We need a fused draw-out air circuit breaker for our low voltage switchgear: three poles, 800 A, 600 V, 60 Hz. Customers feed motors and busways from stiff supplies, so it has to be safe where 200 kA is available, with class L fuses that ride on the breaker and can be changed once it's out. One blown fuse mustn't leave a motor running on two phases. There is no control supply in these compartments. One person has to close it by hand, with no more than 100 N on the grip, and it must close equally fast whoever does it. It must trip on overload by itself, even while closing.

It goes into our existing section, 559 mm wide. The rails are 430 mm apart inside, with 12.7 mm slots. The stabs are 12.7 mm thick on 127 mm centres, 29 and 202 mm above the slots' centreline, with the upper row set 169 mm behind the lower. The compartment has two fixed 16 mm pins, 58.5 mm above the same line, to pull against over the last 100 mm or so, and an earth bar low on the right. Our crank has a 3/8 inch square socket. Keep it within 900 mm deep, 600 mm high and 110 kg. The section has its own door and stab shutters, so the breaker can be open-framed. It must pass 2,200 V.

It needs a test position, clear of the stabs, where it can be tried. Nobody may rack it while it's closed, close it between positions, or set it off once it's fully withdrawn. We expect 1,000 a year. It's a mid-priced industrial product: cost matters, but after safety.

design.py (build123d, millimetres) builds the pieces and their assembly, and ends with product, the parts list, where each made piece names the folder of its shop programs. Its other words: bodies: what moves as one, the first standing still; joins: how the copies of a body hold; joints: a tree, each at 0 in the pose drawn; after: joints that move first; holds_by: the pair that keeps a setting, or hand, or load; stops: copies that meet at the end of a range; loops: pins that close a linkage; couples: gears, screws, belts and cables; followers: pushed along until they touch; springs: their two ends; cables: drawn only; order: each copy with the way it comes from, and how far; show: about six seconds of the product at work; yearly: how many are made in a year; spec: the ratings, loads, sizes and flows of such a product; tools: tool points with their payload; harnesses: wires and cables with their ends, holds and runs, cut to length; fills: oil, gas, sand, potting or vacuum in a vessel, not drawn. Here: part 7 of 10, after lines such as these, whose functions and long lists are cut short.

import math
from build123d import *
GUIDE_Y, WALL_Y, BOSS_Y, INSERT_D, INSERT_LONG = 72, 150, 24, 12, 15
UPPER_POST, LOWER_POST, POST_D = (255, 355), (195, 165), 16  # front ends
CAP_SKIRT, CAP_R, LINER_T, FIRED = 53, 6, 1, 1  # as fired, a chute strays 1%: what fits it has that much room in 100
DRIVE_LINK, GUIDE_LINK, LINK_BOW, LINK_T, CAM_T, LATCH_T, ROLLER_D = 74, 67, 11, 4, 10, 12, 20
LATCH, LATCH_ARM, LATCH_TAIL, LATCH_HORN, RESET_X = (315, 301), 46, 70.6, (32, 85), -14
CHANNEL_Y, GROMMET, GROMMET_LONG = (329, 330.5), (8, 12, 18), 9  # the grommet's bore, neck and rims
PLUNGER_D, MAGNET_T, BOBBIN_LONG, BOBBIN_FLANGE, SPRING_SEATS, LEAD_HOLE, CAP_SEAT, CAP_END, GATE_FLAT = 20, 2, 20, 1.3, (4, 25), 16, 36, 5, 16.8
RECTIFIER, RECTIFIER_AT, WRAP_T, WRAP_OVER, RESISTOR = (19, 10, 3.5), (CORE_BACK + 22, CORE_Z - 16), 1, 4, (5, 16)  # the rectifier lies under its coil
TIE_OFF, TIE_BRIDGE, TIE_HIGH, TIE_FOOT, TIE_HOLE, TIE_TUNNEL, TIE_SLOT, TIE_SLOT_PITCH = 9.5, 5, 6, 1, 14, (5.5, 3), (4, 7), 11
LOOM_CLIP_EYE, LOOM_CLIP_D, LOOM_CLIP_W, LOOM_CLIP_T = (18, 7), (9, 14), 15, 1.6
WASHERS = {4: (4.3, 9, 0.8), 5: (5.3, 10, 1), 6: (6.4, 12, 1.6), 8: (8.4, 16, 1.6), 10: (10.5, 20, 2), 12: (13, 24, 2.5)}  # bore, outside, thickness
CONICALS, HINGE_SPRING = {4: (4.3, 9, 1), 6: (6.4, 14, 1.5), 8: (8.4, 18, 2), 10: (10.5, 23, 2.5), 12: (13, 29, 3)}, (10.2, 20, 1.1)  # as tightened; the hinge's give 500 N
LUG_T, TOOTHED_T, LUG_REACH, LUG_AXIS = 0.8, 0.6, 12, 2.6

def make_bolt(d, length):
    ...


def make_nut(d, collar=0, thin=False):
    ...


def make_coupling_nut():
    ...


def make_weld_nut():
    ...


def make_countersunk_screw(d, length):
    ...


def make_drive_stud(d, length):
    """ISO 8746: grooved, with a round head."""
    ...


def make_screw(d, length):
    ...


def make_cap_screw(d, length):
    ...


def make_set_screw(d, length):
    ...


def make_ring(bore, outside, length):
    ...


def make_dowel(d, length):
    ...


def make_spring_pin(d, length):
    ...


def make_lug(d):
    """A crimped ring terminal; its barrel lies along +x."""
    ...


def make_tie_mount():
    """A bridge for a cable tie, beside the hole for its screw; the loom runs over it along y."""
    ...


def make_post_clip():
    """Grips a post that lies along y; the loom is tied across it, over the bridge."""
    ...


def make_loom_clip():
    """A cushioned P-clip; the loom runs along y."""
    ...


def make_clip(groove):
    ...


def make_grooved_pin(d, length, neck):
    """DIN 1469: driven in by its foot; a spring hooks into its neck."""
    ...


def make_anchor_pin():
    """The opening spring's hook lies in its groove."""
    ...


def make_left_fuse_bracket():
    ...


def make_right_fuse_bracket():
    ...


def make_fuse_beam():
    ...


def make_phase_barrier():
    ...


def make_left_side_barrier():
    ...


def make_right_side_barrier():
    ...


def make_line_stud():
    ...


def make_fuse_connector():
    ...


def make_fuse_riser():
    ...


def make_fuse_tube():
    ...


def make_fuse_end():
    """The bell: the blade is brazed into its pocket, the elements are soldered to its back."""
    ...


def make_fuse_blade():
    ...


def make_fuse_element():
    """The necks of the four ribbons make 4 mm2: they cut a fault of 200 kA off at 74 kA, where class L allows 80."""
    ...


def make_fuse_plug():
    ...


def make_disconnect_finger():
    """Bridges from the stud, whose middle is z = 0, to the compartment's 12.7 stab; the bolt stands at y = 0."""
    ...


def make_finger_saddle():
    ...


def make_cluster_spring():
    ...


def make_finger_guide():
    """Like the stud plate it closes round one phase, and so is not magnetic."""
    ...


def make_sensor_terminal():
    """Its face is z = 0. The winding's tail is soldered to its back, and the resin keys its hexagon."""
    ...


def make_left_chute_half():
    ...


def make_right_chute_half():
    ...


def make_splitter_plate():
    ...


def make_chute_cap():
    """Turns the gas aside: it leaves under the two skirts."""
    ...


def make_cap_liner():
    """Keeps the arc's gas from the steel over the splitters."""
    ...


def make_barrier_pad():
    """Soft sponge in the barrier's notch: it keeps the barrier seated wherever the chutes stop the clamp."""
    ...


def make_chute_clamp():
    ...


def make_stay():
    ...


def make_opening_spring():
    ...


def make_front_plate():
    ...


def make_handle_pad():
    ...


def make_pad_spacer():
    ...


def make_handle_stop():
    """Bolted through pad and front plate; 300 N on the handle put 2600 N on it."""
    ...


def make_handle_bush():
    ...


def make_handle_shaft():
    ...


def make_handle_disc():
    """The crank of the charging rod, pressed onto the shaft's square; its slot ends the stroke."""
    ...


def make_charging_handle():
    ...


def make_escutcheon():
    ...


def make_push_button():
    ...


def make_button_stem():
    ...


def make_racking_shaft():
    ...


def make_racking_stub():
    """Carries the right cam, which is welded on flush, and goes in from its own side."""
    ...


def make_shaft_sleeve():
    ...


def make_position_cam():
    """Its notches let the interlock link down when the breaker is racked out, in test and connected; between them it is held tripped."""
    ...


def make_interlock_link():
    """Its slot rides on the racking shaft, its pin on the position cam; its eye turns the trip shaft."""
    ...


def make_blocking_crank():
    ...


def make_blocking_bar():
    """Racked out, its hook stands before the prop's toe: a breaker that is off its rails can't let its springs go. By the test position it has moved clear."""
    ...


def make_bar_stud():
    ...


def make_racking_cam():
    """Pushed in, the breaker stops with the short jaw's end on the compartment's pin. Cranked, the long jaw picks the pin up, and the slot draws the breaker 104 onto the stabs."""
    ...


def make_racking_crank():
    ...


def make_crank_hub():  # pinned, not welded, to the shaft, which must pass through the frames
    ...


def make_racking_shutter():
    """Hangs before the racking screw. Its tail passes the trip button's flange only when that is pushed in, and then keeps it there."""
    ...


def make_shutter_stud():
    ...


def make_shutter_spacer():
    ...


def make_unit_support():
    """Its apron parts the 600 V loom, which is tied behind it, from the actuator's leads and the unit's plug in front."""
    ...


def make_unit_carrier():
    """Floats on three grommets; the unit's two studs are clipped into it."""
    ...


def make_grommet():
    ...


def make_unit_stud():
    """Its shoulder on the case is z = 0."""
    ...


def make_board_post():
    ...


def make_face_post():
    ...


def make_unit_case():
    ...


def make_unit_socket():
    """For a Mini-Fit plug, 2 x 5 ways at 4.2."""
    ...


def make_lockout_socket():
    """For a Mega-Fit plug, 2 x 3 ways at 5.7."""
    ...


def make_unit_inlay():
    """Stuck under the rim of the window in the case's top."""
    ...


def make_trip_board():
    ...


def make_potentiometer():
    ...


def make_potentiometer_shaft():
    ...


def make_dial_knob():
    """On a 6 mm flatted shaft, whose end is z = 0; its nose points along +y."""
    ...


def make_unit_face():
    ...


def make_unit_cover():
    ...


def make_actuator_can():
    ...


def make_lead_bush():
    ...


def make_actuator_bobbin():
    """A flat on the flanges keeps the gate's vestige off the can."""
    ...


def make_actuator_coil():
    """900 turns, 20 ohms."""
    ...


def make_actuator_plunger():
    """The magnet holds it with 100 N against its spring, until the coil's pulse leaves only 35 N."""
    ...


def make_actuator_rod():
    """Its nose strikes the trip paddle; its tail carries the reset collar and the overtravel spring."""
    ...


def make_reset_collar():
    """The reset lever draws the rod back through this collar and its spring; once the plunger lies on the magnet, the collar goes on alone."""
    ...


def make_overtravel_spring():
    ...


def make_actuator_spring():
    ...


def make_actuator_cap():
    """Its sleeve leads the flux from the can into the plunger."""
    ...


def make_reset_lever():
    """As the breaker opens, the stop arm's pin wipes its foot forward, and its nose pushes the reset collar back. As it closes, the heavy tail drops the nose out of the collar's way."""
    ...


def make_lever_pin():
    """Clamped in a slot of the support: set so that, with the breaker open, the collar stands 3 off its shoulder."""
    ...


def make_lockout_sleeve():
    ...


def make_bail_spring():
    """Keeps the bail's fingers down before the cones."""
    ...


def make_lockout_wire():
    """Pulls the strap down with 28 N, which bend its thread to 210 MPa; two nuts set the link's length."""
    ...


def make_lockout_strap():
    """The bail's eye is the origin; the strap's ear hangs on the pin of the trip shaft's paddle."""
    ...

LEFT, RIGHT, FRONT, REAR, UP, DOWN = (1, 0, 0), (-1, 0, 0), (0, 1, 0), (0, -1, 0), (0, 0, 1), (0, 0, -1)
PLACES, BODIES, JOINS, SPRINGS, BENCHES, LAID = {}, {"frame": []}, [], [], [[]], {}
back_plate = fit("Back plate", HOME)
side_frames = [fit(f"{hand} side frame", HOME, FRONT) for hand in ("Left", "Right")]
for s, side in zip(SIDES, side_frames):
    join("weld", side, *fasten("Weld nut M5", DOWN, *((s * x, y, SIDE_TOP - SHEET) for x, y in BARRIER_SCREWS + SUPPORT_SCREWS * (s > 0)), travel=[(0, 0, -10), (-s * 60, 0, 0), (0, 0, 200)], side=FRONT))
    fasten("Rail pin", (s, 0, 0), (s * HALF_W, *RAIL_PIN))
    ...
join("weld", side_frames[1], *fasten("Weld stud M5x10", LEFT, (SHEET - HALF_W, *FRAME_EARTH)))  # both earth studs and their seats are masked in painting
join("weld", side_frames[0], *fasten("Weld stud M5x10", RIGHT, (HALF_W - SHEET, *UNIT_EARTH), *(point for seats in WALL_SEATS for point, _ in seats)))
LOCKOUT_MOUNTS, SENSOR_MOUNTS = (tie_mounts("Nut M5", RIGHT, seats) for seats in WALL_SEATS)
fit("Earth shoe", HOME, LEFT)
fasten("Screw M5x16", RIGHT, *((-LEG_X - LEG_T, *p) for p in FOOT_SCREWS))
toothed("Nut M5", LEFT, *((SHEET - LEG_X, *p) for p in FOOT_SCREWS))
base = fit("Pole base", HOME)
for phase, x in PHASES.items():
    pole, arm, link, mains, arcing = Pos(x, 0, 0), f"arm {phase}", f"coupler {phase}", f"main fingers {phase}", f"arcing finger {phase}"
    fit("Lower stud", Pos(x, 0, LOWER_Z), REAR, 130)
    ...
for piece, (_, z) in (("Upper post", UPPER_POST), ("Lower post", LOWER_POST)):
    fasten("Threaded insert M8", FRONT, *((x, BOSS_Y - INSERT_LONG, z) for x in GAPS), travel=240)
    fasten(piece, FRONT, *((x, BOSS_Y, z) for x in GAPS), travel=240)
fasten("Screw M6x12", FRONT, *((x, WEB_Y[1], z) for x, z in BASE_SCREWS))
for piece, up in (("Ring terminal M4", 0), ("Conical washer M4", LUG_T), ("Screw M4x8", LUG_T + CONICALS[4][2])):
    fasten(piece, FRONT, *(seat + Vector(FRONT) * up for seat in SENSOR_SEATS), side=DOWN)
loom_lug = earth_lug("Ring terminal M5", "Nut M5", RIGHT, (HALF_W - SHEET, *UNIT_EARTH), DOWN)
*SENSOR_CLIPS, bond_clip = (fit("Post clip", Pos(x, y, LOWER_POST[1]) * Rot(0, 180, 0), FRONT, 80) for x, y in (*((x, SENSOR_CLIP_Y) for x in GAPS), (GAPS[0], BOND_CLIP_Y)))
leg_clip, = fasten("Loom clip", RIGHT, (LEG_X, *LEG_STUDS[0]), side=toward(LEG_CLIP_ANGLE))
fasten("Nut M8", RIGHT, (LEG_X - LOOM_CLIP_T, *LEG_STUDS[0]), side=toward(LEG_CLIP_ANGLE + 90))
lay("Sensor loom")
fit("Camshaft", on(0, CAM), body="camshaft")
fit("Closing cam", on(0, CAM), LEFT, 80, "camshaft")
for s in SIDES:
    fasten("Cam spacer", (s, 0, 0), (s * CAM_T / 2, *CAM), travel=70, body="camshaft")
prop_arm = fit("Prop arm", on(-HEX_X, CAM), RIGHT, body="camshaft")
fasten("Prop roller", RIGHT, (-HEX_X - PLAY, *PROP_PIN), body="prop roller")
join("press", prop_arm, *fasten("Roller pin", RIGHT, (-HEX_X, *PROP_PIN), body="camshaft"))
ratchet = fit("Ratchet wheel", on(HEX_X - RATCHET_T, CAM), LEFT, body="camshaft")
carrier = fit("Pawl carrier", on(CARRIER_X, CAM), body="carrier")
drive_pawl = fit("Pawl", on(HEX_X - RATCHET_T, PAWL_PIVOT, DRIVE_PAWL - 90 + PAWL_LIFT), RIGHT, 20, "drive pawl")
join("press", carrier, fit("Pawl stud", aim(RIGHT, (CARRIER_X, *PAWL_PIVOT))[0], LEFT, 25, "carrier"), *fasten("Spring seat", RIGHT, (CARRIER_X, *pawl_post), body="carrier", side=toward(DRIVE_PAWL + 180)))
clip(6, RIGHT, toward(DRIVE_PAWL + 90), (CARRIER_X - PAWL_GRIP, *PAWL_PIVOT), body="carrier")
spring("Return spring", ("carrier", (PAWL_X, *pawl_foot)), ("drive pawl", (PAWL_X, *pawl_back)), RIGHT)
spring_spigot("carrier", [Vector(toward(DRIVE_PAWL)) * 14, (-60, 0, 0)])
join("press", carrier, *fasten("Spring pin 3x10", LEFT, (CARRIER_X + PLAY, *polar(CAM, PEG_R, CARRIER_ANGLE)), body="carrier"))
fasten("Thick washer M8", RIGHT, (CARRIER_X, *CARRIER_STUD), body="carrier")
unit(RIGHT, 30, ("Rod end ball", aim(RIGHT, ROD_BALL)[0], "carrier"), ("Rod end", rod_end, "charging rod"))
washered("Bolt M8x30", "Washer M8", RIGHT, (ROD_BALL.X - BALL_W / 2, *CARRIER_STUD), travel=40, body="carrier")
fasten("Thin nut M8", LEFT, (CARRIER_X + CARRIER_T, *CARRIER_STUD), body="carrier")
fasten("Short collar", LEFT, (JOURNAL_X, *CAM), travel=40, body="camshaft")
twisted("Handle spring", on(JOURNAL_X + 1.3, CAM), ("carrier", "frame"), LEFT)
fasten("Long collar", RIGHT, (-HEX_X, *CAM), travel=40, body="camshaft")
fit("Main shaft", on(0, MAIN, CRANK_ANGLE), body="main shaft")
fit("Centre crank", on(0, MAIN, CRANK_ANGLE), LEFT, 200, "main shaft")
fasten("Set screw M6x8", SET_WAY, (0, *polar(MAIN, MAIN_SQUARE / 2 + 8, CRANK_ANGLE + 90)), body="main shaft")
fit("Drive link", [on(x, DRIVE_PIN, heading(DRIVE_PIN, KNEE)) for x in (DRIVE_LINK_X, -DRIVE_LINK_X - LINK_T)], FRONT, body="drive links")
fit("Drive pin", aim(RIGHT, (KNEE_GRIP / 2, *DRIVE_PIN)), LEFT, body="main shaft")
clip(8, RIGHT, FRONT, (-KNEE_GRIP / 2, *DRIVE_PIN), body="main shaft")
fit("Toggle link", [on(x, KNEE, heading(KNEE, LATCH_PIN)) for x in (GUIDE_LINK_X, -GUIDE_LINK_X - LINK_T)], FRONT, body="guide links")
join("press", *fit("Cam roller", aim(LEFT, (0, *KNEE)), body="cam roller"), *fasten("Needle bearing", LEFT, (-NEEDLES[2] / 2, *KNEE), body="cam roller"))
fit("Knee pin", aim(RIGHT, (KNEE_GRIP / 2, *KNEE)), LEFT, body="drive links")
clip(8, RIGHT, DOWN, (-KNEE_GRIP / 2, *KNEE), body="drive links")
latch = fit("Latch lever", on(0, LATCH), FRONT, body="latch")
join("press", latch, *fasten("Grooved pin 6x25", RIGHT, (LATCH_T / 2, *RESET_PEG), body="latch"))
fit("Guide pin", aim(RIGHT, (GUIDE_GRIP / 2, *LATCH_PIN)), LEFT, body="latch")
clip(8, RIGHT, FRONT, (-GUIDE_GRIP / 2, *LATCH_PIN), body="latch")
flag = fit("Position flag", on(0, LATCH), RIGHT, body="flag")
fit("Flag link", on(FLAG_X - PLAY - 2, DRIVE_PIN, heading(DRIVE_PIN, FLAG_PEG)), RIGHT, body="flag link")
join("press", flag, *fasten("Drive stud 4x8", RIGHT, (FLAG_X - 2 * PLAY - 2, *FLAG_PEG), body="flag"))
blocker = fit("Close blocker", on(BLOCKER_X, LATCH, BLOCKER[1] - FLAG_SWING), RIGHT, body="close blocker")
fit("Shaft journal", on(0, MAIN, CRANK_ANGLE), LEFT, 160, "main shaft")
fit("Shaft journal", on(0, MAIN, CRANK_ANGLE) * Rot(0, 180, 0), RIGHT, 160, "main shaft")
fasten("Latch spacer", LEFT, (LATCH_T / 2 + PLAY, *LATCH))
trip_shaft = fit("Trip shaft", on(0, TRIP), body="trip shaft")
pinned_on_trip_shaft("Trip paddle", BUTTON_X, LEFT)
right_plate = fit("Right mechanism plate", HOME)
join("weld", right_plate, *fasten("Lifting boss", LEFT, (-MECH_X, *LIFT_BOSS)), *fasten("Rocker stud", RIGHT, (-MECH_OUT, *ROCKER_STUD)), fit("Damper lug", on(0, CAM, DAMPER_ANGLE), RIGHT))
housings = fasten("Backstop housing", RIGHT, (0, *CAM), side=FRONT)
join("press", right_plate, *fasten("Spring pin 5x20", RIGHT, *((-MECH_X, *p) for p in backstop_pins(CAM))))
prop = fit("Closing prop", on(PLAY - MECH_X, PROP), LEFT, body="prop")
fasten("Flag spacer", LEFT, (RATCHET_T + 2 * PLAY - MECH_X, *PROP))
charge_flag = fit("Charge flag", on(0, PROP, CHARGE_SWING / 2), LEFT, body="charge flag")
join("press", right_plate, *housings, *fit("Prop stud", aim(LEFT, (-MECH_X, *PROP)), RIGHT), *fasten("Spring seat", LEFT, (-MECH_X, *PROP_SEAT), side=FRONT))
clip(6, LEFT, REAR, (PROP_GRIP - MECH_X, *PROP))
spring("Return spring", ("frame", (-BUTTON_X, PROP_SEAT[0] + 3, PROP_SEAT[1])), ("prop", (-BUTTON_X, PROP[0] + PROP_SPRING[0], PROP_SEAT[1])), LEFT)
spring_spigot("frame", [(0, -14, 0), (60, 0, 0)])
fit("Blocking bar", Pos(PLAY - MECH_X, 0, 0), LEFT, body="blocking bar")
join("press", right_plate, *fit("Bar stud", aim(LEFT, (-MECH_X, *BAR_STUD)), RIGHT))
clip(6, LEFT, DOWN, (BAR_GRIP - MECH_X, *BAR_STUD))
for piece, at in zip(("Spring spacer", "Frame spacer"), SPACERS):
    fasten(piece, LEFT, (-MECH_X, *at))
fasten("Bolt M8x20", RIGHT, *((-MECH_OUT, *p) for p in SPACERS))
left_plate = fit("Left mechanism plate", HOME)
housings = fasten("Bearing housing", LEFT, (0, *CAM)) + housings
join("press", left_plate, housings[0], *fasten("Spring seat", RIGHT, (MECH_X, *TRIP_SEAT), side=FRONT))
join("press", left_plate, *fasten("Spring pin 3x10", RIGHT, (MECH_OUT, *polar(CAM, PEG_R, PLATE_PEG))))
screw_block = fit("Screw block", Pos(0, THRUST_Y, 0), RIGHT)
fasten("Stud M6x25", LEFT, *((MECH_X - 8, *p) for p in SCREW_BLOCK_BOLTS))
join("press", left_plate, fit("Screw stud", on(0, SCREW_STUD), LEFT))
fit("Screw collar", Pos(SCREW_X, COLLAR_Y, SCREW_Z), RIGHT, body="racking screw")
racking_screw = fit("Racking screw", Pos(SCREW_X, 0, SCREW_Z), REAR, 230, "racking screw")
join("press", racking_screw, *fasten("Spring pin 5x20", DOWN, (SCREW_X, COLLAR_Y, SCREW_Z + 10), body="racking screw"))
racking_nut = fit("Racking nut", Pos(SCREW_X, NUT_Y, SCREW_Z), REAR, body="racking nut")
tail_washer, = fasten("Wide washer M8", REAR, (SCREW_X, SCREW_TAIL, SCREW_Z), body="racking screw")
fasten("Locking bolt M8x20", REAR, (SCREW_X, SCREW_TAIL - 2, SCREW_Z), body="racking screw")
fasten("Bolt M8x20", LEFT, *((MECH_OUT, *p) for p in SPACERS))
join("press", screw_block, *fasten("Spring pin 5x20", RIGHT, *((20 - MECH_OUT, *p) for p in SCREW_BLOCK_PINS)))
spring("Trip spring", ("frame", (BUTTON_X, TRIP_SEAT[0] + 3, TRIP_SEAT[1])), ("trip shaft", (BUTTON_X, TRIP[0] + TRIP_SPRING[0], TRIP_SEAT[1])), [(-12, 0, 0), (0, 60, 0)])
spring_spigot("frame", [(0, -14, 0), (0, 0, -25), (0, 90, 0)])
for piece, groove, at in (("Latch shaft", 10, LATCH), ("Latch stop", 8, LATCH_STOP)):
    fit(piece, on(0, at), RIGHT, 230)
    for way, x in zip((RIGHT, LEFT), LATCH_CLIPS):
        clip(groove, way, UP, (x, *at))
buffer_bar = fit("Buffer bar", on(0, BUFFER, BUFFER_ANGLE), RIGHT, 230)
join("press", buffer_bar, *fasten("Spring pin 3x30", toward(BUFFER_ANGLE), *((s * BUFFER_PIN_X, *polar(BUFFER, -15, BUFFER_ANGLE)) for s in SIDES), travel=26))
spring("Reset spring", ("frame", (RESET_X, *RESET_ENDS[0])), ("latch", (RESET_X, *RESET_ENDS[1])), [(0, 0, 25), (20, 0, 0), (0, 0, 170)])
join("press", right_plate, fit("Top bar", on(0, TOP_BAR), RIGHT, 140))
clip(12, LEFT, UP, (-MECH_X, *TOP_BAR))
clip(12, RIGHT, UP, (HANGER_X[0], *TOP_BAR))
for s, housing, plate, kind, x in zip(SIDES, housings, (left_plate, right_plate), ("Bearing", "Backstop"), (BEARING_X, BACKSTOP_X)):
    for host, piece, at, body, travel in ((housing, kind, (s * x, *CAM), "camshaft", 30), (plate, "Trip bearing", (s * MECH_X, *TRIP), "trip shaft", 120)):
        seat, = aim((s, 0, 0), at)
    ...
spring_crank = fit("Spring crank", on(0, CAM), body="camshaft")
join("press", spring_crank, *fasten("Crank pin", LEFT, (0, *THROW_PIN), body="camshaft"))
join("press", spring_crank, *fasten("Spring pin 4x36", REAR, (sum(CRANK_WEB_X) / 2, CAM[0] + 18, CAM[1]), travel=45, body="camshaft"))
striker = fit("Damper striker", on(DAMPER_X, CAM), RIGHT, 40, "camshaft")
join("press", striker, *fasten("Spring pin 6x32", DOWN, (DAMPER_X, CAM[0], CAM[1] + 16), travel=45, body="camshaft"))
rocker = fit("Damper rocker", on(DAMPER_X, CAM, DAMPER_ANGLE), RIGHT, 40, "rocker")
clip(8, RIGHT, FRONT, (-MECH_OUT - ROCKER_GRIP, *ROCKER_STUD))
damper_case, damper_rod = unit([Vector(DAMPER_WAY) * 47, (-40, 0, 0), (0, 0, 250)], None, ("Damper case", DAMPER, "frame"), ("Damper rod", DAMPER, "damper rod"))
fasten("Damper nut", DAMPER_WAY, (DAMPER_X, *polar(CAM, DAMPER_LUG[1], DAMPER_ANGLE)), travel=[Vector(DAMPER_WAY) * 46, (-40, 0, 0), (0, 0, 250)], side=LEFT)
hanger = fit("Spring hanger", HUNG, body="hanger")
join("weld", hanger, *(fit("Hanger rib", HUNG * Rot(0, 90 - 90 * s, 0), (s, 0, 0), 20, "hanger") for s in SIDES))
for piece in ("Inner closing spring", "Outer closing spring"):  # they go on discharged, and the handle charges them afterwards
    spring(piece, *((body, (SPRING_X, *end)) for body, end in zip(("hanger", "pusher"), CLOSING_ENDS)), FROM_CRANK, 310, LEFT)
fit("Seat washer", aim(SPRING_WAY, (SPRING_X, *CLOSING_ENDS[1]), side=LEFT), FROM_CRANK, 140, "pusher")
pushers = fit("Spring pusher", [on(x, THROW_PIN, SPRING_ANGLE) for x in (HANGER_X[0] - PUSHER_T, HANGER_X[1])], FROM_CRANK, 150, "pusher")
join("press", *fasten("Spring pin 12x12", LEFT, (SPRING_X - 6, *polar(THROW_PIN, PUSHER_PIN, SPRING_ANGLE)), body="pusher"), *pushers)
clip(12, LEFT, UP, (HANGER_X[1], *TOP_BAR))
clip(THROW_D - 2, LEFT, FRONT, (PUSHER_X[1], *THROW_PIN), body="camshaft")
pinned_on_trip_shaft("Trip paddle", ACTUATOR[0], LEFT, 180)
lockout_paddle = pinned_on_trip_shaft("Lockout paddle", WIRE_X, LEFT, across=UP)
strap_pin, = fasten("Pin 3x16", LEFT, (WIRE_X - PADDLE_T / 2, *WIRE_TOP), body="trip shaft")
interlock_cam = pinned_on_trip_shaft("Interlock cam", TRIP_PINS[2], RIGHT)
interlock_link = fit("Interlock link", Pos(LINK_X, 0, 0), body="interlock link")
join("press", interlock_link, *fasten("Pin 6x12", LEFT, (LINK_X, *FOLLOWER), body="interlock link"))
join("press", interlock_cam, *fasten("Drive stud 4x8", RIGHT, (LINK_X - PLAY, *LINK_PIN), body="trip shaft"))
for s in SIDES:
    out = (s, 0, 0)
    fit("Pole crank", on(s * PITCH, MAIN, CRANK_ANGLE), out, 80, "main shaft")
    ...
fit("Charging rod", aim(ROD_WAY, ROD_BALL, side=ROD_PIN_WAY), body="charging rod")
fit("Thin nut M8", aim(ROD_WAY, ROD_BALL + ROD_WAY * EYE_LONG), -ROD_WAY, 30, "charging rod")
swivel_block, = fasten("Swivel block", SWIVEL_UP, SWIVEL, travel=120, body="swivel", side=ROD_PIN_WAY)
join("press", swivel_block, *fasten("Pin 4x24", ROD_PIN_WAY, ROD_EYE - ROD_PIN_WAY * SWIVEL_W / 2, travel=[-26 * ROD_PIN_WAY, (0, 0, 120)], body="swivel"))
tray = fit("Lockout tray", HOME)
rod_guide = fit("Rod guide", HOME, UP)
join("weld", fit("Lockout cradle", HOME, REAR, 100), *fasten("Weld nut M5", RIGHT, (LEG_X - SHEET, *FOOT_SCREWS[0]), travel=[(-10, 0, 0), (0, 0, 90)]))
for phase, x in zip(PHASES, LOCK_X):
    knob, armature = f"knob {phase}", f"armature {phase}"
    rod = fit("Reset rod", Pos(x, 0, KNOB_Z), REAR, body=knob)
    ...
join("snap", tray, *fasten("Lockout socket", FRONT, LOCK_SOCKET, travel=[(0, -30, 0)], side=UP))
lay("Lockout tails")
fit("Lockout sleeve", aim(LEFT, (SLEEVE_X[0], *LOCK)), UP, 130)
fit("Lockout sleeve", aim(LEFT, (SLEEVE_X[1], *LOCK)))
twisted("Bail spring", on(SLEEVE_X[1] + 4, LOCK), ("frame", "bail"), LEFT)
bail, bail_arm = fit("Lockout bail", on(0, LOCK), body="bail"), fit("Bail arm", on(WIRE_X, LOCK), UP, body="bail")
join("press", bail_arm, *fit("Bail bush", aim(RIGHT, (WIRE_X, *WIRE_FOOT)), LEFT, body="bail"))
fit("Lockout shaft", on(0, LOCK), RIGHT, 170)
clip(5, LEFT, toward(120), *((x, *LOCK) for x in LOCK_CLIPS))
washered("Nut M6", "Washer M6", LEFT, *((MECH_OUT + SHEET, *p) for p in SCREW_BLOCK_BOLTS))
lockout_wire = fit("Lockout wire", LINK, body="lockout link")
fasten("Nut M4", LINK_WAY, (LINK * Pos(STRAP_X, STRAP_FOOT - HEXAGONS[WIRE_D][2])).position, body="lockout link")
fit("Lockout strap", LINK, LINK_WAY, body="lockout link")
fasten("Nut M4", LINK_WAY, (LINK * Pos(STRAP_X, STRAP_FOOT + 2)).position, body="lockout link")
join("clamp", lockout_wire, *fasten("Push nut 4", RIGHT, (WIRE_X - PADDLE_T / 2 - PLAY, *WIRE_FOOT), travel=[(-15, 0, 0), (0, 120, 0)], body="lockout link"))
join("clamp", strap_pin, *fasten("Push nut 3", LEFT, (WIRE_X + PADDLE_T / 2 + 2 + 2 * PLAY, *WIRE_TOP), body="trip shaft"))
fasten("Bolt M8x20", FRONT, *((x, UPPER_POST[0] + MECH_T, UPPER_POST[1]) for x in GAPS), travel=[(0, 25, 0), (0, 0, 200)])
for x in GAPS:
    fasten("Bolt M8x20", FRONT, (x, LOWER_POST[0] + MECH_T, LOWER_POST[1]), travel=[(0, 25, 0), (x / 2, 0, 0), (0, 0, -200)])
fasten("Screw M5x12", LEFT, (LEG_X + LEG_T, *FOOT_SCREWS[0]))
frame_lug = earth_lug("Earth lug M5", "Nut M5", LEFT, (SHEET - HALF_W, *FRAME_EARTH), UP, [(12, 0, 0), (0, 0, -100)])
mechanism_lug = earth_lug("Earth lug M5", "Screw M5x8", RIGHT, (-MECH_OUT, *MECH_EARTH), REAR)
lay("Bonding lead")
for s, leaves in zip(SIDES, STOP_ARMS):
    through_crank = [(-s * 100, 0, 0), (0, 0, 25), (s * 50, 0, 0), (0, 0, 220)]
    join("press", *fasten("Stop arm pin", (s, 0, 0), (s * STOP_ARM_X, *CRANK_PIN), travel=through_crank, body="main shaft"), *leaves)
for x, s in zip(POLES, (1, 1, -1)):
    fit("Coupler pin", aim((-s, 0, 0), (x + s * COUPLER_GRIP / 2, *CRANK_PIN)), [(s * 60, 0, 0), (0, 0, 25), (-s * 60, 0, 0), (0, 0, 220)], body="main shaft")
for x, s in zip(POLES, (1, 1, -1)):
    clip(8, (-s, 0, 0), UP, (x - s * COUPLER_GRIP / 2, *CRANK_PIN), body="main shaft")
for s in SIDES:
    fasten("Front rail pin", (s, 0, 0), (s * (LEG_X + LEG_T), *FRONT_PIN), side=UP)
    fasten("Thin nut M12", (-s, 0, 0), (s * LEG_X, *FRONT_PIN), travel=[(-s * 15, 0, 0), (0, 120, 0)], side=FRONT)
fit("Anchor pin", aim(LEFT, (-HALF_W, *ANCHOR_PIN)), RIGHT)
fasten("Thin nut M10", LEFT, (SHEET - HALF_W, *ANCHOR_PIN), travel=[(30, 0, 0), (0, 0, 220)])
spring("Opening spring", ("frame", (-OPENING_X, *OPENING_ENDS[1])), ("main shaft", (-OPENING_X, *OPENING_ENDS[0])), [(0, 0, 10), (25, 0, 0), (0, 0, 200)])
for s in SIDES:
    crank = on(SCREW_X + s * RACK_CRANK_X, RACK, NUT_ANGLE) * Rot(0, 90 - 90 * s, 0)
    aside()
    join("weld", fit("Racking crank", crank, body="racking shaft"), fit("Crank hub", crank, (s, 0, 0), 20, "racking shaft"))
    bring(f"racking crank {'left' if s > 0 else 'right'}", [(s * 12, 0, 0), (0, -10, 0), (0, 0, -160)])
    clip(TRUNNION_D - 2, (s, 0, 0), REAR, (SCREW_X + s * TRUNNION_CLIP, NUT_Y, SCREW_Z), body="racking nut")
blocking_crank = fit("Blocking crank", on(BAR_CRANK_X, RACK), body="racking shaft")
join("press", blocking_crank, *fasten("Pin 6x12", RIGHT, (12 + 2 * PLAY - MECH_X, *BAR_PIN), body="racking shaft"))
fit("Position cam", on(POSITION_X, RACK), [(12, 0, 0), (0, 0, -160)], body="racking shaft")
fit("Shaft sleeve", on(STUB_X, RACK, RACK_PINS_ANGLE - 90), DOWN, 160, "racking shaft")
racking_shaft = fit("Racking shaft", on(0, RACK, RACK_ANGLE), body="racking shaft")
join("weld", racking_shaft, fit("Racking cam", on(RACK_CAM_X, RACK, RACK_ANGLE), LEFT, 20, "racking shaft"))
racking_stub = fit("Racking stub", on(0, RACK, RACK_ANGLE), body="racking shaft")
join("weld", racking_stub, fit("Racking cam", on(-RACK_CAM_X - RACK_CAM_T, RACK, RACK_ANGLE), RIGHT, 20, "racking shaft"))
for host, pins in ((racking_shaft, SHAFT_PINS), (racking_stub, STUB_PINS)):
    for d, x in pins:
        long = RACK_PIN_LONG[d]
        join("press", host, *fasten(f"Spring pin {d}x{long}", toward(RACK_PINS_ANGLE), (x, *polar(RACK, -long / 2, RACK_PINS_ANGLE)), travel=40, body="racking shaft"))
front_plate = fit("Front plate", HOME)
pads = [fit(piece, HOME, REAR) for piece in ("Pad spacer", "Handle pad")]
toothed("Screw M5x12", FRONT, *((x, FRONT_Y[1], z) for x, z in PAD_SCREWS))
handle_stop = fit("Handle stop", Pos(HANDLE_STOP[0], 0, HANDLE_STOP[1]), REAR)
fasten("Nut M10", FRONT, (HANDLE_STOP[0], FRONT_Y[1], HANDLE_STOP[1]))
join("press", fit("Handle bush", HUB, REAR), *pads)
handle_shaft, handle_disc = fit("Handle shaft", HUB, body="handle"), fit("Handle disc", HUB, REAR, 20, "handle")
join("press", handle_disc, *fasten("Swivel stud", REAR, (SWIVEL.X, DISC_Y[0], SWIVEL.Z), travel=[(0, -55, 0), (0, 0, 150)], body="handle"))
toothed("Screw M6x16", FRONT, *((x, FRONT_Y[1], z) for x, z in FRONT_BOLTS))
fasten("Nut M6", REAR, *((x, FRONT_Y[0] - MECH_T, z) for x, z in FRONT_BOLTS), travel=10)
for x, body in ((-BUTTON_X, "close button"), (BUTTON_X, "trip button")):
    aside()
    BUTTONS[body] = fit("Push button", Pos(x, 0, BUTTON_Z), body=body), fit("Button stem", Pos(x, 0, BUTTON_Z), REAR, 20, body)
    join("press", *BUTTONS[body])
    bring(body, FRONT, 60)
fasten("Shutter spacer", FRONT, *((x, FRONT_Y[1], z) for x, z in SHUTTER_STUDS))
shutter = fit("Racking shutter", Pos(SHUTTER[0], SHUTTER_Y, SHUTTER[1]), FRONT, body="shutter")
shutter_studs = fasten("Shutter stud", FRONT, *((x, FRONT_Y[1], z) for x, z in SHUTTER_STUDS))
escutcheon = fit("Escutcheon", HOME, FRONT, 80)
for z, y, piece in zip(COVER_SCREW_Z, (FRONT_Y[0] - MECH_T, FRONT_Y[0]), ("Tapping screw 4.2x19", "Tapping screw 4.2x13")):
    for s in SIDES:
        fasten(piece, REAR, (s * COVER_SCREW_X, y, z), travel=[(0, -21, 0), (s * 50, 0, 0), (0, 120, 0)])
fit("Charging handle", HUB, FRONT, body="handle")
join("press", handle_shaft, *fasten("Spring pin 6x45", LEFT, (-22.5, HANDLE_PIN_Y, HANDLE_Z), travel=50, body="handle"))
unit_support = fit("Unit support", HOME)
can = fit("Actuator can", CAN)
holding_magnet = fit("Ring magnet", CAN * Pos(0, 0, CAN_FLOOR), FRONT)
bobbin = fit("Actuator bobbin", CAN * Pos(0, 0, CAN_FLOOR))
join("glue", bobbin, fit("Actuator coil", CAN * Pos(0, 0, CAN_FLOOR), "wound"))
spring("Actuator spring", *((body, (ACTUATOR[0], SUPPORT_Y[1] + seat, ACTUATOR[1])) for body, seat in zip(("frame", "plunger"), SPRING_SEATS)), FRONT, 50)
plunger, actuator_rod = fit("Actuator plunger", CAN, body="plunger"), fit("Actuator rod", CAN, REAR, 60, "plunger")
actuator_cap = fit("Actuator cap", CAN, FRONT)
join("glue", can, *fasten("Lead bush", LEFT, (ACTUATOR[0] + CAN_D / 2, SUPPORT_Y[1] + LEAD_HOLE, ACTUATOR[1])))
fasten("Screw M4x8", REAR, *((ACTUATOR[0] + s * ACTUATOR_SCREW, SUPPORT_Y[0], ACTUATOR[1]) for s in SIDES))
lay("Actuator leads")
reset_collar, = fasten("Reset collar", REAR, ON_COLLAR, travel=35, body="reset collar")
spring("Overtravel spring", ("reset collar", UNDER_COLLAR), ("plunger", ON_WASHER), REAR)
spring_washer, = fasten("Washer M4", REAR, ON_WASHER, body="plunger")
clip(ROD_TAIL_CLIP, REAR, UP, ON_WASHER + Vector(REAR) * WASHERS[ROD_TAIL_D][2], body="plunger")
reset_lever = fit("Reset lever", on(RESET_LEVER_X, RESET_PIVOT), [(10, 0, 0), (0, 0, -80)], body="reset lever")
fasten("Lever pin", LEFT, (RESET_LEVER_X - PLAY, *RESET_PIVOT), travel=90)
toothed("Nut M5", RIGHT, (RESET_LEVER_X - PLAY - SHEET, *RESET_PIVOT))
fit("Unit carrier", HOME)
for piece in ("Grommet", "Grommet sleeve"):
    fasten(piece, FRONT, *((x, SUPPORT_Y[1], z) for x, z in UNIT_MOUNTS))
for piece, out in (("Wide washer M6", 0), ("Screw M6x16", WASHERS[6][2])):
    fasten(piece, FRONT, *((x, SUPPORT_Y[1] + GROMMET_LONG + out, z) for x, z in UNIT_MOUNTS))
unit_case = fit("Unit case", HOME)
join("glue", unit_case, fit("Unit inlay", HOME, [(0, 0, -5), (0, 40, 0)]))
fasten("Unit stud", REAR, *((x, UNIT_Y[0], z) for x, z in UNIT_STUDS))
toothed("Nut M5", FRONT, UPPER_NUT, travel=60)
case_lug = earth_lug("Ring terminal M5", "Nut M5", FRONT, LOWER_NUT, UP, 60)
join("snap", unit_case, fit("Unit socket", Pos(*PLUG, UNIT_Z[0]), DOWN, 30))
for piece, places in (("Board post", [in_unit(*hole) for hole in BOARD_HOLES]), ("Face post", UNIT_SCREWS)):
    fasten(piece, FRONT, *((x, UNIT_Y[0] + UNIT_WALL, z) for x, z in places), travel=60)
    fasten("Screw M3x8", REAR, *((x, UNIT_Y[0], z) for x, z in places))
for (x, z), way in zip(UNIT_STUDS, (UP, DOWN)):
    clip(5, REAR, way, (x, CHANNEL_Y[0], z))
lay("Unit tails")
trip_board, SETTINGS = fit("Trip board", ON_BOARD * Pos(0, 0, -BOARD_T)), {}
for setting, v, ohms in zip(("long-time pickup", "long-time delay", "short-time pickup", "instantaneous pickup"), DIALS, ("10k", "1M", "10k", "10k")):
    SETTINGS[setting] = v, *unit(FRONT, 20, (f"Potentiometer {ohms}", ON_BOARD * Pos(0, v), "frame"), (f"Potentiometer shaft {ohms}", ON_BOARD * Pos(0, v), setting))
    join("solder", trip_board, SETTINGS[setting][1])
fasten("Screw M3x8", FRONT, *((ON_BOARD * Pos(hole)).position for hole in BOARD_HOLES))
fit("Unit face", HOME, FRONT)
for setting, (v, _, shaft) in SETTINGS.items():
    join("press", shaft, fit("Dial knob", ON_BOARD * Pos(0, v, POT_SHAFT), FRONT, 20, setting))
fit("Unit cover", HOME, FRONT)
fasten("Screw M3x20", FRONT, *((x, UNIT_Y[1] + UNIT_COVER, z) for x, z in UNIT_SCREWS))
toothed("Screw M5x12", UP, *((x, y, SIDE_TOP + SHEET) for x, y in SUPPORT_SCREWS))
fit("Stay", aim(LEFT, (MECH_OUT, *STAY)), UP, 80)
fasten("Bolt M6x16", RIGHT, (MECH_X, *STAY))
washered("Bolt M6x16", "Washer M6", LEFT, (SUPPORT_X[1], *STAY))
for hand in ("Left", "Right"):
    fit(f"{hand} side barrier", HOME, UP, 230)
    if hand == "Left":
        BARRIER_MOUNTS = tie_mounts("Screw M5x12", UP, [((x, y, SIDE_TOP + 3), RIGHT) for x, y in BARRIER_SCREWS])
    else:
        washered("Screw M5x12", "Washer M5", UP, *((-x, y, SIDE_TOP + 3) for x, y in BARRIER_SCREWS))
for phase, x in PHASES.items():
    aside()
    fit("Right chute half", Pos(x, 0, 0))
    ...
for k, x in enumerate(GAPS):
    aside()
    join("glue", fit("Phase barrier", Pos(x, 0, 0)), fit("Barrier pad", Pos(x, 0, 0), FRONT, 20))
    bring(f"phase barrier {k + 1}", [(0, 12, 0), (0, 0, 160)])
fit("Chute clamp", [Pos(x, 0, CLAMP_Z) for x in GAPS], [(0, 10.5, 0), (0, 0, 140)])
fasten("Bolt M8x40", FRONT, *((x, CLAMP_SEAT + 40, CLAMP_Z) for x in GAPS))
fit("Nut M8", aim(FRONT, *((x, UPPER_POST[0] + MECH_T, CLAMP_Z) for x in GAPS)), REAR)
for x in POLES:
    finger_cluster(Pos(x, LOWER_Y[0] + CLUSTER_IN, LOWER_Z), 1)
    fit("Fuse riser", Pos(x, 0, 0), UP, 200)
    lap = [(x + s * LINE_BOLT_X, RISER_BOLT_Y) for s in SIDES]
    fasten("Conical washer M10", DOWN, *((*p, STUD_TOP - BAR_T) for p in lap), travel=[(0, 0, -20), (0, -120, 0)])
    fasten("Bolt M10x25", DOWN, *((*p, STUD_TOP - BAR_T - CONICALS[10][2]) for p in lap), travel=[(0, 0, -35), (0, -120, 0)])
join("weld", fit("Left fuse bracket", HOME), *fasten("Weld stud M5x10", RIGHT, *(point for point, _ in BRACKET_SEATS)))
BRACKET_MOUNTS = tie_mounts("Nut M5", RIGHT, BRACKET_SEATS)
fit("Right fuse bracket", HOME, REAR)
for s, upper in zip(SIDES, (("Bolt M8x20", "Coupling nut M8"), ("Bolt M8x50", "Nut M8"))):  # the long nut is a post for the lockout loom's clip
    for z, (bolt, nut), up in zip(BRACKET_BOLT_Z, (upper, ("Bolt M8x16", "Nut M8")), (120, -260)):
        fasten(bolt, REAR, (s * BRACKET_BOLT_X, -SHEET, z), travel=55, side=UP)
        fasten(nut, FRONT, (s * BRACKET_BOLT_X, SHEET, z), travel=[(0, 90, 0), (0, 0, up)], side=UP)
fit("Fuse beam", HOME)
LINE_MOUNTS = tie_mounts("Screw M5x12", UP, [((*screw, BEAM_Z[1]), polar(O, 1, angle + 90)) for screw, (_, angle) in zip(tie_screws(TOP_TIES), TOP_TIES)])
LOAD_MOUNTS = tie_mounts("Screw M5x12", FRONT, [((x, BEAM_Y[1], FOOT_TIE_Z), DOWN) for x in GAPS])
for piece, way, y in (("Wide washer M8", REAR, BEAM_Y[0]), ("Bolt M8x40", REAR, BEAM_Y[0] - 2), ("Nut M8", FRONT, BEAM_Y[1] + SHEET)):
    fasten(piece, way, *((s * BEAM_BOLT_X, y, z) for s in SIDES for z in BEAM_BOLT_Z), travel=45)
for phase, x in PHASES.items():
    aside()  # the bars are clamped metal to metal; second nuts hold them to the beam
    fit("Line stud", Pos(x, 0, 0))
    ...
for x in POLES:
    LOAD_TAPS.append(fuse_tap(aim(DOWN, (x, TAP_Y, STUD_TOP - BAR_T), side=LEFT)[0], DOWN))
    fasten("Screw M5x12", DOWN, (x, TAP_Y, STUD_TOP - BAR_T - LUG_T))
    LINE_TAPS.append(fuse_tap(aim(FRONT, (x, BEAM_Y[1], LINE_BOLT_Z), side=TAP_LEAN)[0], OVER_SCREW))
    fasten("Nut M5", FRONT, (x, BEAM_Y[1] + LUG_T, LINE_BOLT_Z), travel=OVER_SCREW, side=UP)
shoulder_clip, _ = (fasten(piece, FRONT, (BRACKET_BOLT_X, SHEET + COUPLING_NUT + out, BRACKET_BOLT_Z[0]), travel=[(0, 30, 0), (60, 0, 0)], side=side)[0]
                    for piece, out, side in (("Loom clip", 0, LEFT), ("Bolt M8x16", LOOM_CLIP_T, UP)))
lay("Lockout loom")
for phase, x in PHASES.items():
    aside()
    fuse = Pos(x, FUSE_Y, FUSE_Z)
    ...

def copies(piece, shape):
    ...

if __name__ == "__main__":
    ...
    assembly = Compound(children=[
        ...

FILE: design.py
        *copies("Lockout sleeve", make_lockout_sleeve()),  # Lockout sleeve
        *copies("Bail spring", make_bail_spring()),  # Bail spring
        *copies("Lockout wire", make_lockout_wire()),  # Lockout wire
        *copies("Lockout strap", make_lockout_strap()),  # Lockout strap
        *copies("Anchor pin", make_anchor_pin()),  # Anchor pin
        *copies("Opening spring", make_opening_spring()),  # Opening spring
        *copies("Racking crank", make_racking_crank()),  # Racking crank
        *copies("Crank hub", make_crank_hub()),  # Crank hub
        *copies("Racking shaft", make_racking_shaft()),  # Racking shaft
        *copies("Racking stub", make_racking_stub()),  # Racking stub
        *copies("Shaft sleeve", make_shaft_sleeve()),  # Shaft sleeve
        *copies("Position cam", make_position_cam()),  # Position cam
        *copies("Interlock link", make_interlock_link()),  # Interlock link
        *copies("Blocking crank", make_blocking_crank()),  # Blocking crank
        *copies("Blocking bar", make_blocking_bar()),  # Blocking bar
        *copies("Bar stud", make_bar_stud()),  # Bar stud
        *copies("Racking cam", make_racking_cam()),  # Racking cam
        *copies("Front plate", make_front_plate()),  # Front plate
        *copies("Handle pad", make_handle_pad()),  # Handle pad
        *copies("Pad spacer", make_pad_spacer()),  # Pad spacer
        *copies("Handle bush", make_handle_bush()),  # Handle bush
        *copies("Handle stop", make_handle_stop()),  # Handle stop
        *copies("Handle shaft", make_handle_shaft()),  # Handle shaft
        *copies("Handle disc", make_handle_disc()),  # Handle disc
        *copies("Push button", make_push_button()),  # Push button
        *copies("Button stem", make_button_stem()),  # Button stem
        *copies("Shutter spacer", make_shutter_spacer()),  # Shutter spacer
        *copies("Racking shutter", make_racking_shutter()),  # Racking shutter
        *copies("Shutter stud", make_shutter_stud()),  # Shutter stud
        *copies("Escutcheon", make_escutcheon()),  # Escutcheon
        *copies("Charging handle", make_charging_handle()),  # Charging handle
        *copies("Unit support", make_unit_support()),  # Unit support
        *copies("Actuator can", make_actuator_can()),  # Actuator can
        *copies("Ring magnet", make_ring(10, PLUNGER_D, MAGNET_T)),  # Ring magnet
        *copies("Actuator bobbin", make_actuator_bobbin()),  # Actuator bobbin
        *copies("Actuator coil", make_actuator_coil()),  # Actuator coil
        *copies("Actuator spring", make_actuator_spring()),  # Actuator spring
        *copies("Actuator plunger", make_actuator_plunger()),  # Actuator plunger
        *copies("Actuator rod", make_actuator_rod()),  # Actuator rod
        *copies("Reset collar", make_reset_collar()),  # Reset collar
        *copies("Overtravel spring", make_overtravel_spring()),  # Overtravel spring
        *copies("Actuator cap", make_actuator_cap()),  # Actuator cap
        *copies("Lead bush", make_lead_bush()),  # Lead bush
        *copies("Unit carrier", make_unit_carrier()),  # Unit carrier
        *copies("Grommet", make_grommet()),  # Grommet
        *copies("Grommet sleeve", make_ring(6.2, GROMMET[0], GROMMET_LONG)),  # Grommet sleeve
        *copies("Unit case", make_unit_case()),  # Unit case
        *copies("Unit stud", make_unit_stud()),  # Unit stud
        *copies("Board post", make_board_post()),  # Board post
        *copies("Face post", make_face_post()),  # Face post
        *copies("Unit inlay", make_unit_inlay()),  # Unit inlay
        *copies("Lockout socket", make_lockout_socket()),  # Lockout socket
        *copies("Unit socket", make_unit_socket()),  # Unit socket
        *copies("Trip board", make_trip_board()),  # Trip board
        *copies("Potentiometer 10k", make_potentiometer()),  # Potentiometer 10k
        *copies("Potentiometer shaft 10k", make_potentiometer_shaft()),  # Potentiometer shaft 10k
        *copies("Potentiometer 1M", make_potentiometer()),  # Potentiometer 1M
        *copies("Potentiometer shaft 1M", make_potentiometer_shaft()),  # Potentiometer shaft 1M
        *copies("Unit face", make_unit_face()),  # Unit face
        *copies("Dial knob", make_dial_knob()),  # Dial knob
        *copies("Unit cover", make_unit_cover()),  # Unit cover
        *copies("Reset lever", make_reset_lever()),  # Reset lever
        *copies("Lever pin", make_lever_pin()),  # Lever pin
        *copies("Stay", make_stay()),  # Stay
        *copies("Left side barrier", make_left_side_barrier()),  # Left side barrier
        *copies("Right side barrier", make_right_side_barrier()),  # Right side barrier
        *copies("Right chute half", make_right_chute_half()),  # Right chute half
        *copies("Splitter plate", make_splitter_plate()),  # Splitter plate
        *copies("Left chute half", make_left_chute_half()),  # Left chute half
        *copies("Chute cap", make_chute_cap()),  # Chute cap
        *copies("Cap liner", make_cap_liner()),  # Cap liner
        *copies("Chute washer", make_ring(WASHERS[6][0], 14, FIRED)),  # Chute washer
        *copies("Phase barrier", make_phase_barrier()),  # Phase barrier
        *copies("Barrier pad", make_barrier_pad()),  # Barrier pad
        *copies("Chute clamp", make_chute_clamp()),  # Chute clamp
        *copies("Disconnect finger", make_disconnect_finger()),  # Disconnect finger
        *copies("Finger saddle", make_finger_saddle()),  # Finger saddle
        *copies("Cluster spring", make_cluster_spring()),  # Cluster spring
        *copies("Fuse riser", make_fuse_riser()),  # Fuse riser
        *copies("Left fuse bracket", make_left_fuse_bracket()),  # Left fuse bracket
        *copies("Right fuse bracket", make_right_fuse_bracket()),  # Right fuse bracket
        *copies("Fuse beam", make_fuse_beam()),  # Fuse beam
        *copies("Line stud", make_line_stud()),  # Line stud
        *copies("Fuse connector", make_fuse_connector()),  # Fuse connector
        *copies("Finger guide", make_finger_guide()),  # Finger guide
        *copies("Fuse end", make_fuse_end()),  # Fuse end
        *copies("Fuse blade", make_fuse_blade()),  # Fuse blade
        *copies("Fuse element", make_fuse_element()),  # Fuse element
        *copies("Fuse tube", make_fuse_tube()),  # Fuse tube
        *copies("Fuse plug", make_fuse_plug()),  # Fuse plug
        *copies("Bolt M10x25", make_bolt(10, 25)),  # Bolt M10x25
        *copies("Bolt M10x65", make_bolt(10, 65)),  # Bolt M10x65
        *copies("Bolt M12x40", make_bolt(12, 40)),  # Bolt M12x40
        *copies("Eccentric bolt", make_bolt(8, 55)),  # Eccentric bolt
        *copies("Bolt M6x16", make_bolt(6, 16)),  # Bolt M6x16
        *copies("Bolt M6x50", make_bolt(6, 50)),  # Bolt M6x50
        *copies("Bolt M6x90", make_bolt(6, 90)),  # Bolt M6x90
        *copies("Bolt M8x16", make_bolt(8, 16)),  # Bolt M8x16
        *copies("Bolt M8x20", make_bolt(8, 20)),  # Bolt M8x20
        *copies("Locking bolt M8x20", make_bolt(8, 20)),  # Locking bolt M8x20
        *copies("Bolt M8x30", make_bolt(8, 30)),  # Bolt M8x30
        *copies("Bolt M8x40", make_bolt(8, 40)),  # Bolt M8x40
        *copies("Bolt M8x50", make_bolt(8, 50)),  # Bolt M8x50
        *copies("Bolt M8x80", make_bolt(8, 80)),  # Bolt M8x80
        *copies("Clip 10", make_clip(10)),  # Clip 10
        *copies("Clip 12", make_clip(12)),  # Clip 12
        *copies("Clip 3.2", make_clip(3.2)),  # Clip 3.2
        *copies("Clip 5", make_clip(5)),  # Clip 5
        *copies("Clip 6", make_clip(6)),  # Clip 6
        *copies("Clip 8", make_clip(8)),  # Clip 8
        *copies("Disc spring 10", make_ring(*HINGE_SPRING)),  # Disc spring 10
        *copies("Conical washer M10", make_ring(*CONICALS[10])),  # Conical washer M10
        *copies("Conical washer M12", make_ring(*CONICALS[12])),  # Conical washer M12
        *copies("Conical washer M8", make_ring(*CONICALS[8])),  # Conical washer M8
        *copies("Conical washer M6", make_ring(*CONICALS[6])),  # Conical washer M6
        *copies("Conical washer M4", make_ring(*CONICALS[4])),  # Conical washer M4
        *copies("Lock nut M10", make_nut(10, 3)),  # Lock nut M10
        *copies("Lock nut M8", make_nut(8, 2.4)),  # Lock nut M8
        *copies("Nut M10", make_nut(10)),  # Nut M10
        *copies("Nut M12", make_nut(12)),  # Nut M12
        *copies("Thin nut M12", make_nut(12, thin=True)),  # Thin nut M12
        *copies("Thin nut M10", make_nut(10, thin=True)),  # Thin nut M10
        *copies("Nut M4", make_nut(4)),  # Nut M4
        *copies("Nut M5", make_nut(5)),  # Nut M5
        *copies("Weld nut M5", make_weld_nut()),  # Weld nut M5
        *copies("Nut M6", make_nut(6)),  # Nut M6
        *copies("Nut M8", make_nut(8)),  # Nut M8
        *copies("Pin 3x16", make_dowel(3, 16)),  # Pin 3x16
        *copies("Pin 4x24", make_dowel(4, 24)),  # Pin 4x24
        *copies("Weld stud M8x16", make_dowel(8, 16)),  # Weld stud M8x16
        *copies("Weld stud M5x10", make_dowel(5, 10)),  # Weld stud M5x10
        *copies("Spring pin 3x20", make_spring_pin(3, 20)),  # Spring pin 3x20
        *copies("Spring pin 6x24", make_spring_pin(6, 24)),  # Spring pin 6x24
        *copies("Grooved pin 6x25", make_grooved_pin(6, 25, LATCH_T / 2 - RESET_X)),  # Grooved pin 6x25
        *copies("Spring pin 6x28", make_spring_pin(6, 28)),  # Spring pin 6x28
        *copies("Spring pin 3x30", make_spring_pin(3, 30)),  # Spring pin 3x30
        *copies("Spring pin 2x30", make_spring_pin(2, 30)),  # Spring pin 2x30
        *copies("Spring pin 4x36", make_spring_pin(4, 36)),  # Spring pin 4x36
        *copies("Spring pin 4x12", make_spring_pin(4, 12)),  # Spring pin 4x12
        *copies("Spring pin 6x45", make_spring_pin(6, 45)),  # Spring pin 6x45
        *copies("Spring pin 6x50", make_spring_pin(6, 50)),  # Spring pin 6x50
        *copies("Spring pin 12x12", make_spring_pin(12, 12)),  # Spring pin 12x12
        *copies("Pin 6x12", make_dowel(6, 12)),  # Pin 6x12
        *copies("Spring pin 6x32", make_spring_pin(6, 32)),  # Spring pin 6x32
        *copies("Push nut 3", make_ring(3, 9.7, 1.3)),  # Push nut 3
        *copies("Push nut 4", make_ring(4, 11.5, 1.3)),  # Push nut 4
        *copies("Sensor terminal", make_sensor_terminal()),  # Sensor terminal
        *copies("Post clip", make_post_clip()),  # Post clip
        *copies("Loom clip", make_loom_clip()),  # Loom clip
        *copies("Coupling nut M8", make_coupling_nut()),  # Coupling nut M8
        *copies("Ring terminal M4", make_lug(4)),  # Ring terminal M4
        *copies("Ring terminal M5", make_lug(5)),  # Ring terminal M5
        *copies("Earth lug M5", make_lug(5)),  # Earth lug M5
        *copies("Screw M4x8", make_screw(4, 8)),  # Screw M4x8
        *copies("Cap screw M4x20", make_cap_screw(4, 20)),  # Cap screw M4x20
        *copies("Screw M3x8", make_screw(3, 8)),  # Screw M3x8
        *copies("Screw M3x20", make_screw(3, 20)),  # Screw M3x20
        *copies("Screw M5x8", make_screw(5, 8)),  # Screw M5x8
        *copies("Screw M5x12", make_screw(5, 12)),  # Screw M5x12
        *copies("Screw M5x16", make_screw(5, 16)),  # Screw M5x16
        *copies("Screw M5x55", make_screw(5, 55)),  # Screw M5x55
        *copies("Countersunk screw M4x10", make_countersunk_screw(4, 10)),  # Countersunk screw M4x10
        *copies("Screw M6x12", make_screw(6, 12)),  # Screw M6x12
        *copies("Screw M6x16", make_screw(6, 16)),  # Screw M6x16
        *copies("Set screw M6x8", make_set_screw(6, 8)),  # Set screw M6x8
        *copies("Set screw M5x20", make_set_screw(5, 20)),  # Set screw M5x20
        *copies("Thin nut M5", make_nut(5, thin=True)),  # Thin nut M5
        *copies("Thin nut M6", make_nut(6, thin=True)),  # Thin nut M6
        *copies("Thin nut M8", make_nut(8, thin=True)),  # Thin nut M8
        *copies("Stud M6x25", make_dowel(6, 25)),  # Stud M6x25
        *copies("Spring pin 3x10", make_spring_pin(3, 10)),  # Spring pin 3x10
        *copies("Drive stud 4x8", make_drive_stud(4, 8)),  # Drive stud 4x8
        *copies("Tapping screw 4.2x13", make_screw(4.2, 13)),  # Tapping screw 4.2x13
        *copies("Tapping screw 4.2x19", make_screw(4.2, 19)),  # Tapping screw 4.2x19
        *copies("Tie mount", make_tie_mount()),  # Tie mount
        *copies("Threaded insert M8", make_ring(8, INSERT_D, INSERT_LONG)),  # Threaded insert M8
        *copies("Toothed lock washer M5", make_ring(5.3, 10, TOOTHED_T)),  # Toothed lock washer M5
        *copies("Toothed lock washer M6", make_ring(6.4, 11, TOOTHED_T)),  # Toothed lock washer M6
        *copies("Washer M10", make_ring(*WASHERS[10])),  # Washer M10
        *copies("Washer M12", make_ring(*WASHERS[12])),  # Washer M12
        *copies("Washer M4", make_ring(*WASHERS[4])),  # Washer M4
        *copies("Washer M5", make_ring(*WASHERS[5])),  # Washer M5
        *copies("Washer M6", make_ring(*WASHERS[6])),  # Washer M6
        *copies("Washer M8", make_ring(*WASHERS[8])),  # Washer M8
        *copies("Wide washer M6", make_ring(6.4, 18, 1.6)),  # Wide washer M6
        *copies("Wide washer M8", make_ring(8.4, 24, 2)),  # Wide washer M8
        *copies("Thick washer M8", make_ring(8.4, 21, 4)),  # Thick washer M8
    ])


# ---------------------------------------------------------------- wiring
# Main circuit, 600 V 800 A from the compartment's stabs, all bars: upper fingers, line stud, connector, fuse, riser, upper stud, contacts, hinge post, lower stud, lower fingers.
# Open-fuse lockout, from across a blown fuse, 50 V 0.19 A to draw in and 600 V 2.7 A for 0.05 s at most: from a fusible tap at each end of each fuse
#   by the lockout loom, its plug and the lockout tails to that fuse's rectifier, and by the coil leads to its coil.
# Trip unit, 0.5 A from each sensor at 800 A and 4.5 A for 7.4 s, its signal and its only supply: by the sensor tails, the sensor loom, its plug and the unit tails to J1, J2 and J3.
# Actuator, a pulse of 24 V 0.85 A from the board's capacitors: from J4 by the unit tails, the sensor loom and a two-way plug to the actuator's own leads.
# Earth: the compartment's bar, shoe, right leg, its studs and the frame; the bonding lead from there to the mechanism, and a wire of the sensor loom and the unit tails to the trip unit's case.
# No wire crosses a joint. Wires of one colour carry their net's name on a marker at each end; ties are heat-stabilised, and sleeves are of glass braid.
TAP_WIRE, TAP_WIRE_D, TAP_AMPS = "1.5 mm2 silicone 600 V grey", 3.04, 0.19

LOOM_WIRE, LOOM_WIRE_D, SENSOR_AMPS, PULSE_AMPS = "AWG18 silicone 600 V", 2.32, 0.55, 0.85
TAIL_WIRE, TAIL_WIRE_D, LOCK_WIRE, LOCK_WIRE_D, COIL_WIRE, SLEEVE_WALL = "AWG20", 1.75, "AWG16 PTFE 600 V", 2.01, "AWG24 PTFE 600 V", 0.3
BOND_WIRE, BOND_WIRE_D = "6 mm2 green-yellow", 4.8
PHASE_COLOURS = {"R": "brown", "C": "orange", "L": "yellow"}
SENSOR_PINS = {f"SENSOR_{phase}{n + 1}": 1 + k + 5 * n for k, phase in enumerate("LCR") for n in (0, 1)}  # each pair takes a column of the unit's plug
ACTUATOR_CORES, EARTH_PIN = (("+24V", 5, "red"), ("COIL", 10, "black")), 4
LOCK_PINS = {(side, phase): 1 + k + 3 * n for k, phase in enumerate("LCR") for n, side in enumerate(("line", "load"))}  # each fuse takes a column of the lockout's plug


def radius(wire_d, wires):
    """Of a bundle of so many wires."""
    return wire_d / 2 * (1.2 * math.sqrt(wires) if wires > 2 else wires)


def place_of(copy):
    piece, _, number = copy.rpartition("-")
    return PLACES[piece][int(number) - 1]


def point_of(copy, *local):
    return (place_of(copy) * Pos(*local)).position


def end(on, by, at, out, **more):
    return {"on": on, "by": by, "at": at, "out": out, **more}


def lug_end(lug, on):
    d = int(lug.rpartition("-")[0][-1])
    return end(on, f"ring M{d}", point_of(lug, d + LUG_REACH, 0, LUG_AXIS), place_of(lug).x_axis.direction, drawn=lug)


def tap_end(resistor):
    """Soldered and sleeved on the bench, before the tap is screwed on."""
    return end(resistor, "solder", point_of(resistor, 0, 0, RESISTOR[1]), place_of(resistor).z_axis.direction, after=resistor)


def tied(to, at, along):
    return {"tie": to, "at": at, "along": along}


def on_mounts(name, mounts, radii):
    return {f"{name} {k + 1}": tied(mount, point_of(mount, TIE_OFF, 0, TIE_HIGH + r), place_of(mount).y_axis.direction) for k, (mount, r) in enumerate(zip(mounts, radii))}


def on_post(post_clip, r):
    return tied(post_clip, point_of(post_clip, 0, 0, POST_D / 2 + TIE_HIGH + r), LEFT)


def in_clip(loom_clip):
    return {"by": loom_clip, "at": point_of(loom_clip, LOOM_CLIP_EYE[0], 0, LOOM_CLIP_EYE[1]), "along": place_of(loom_clip).y_axis.direction}


def run(*via, **more):
    return {"via": list(via), **more}


def harness(name, ends, holds, runs, wires):
    return {"name": name, "after": LAID[name], "ends": ends, "holds": holds, "runs": runs, "wires": wires}
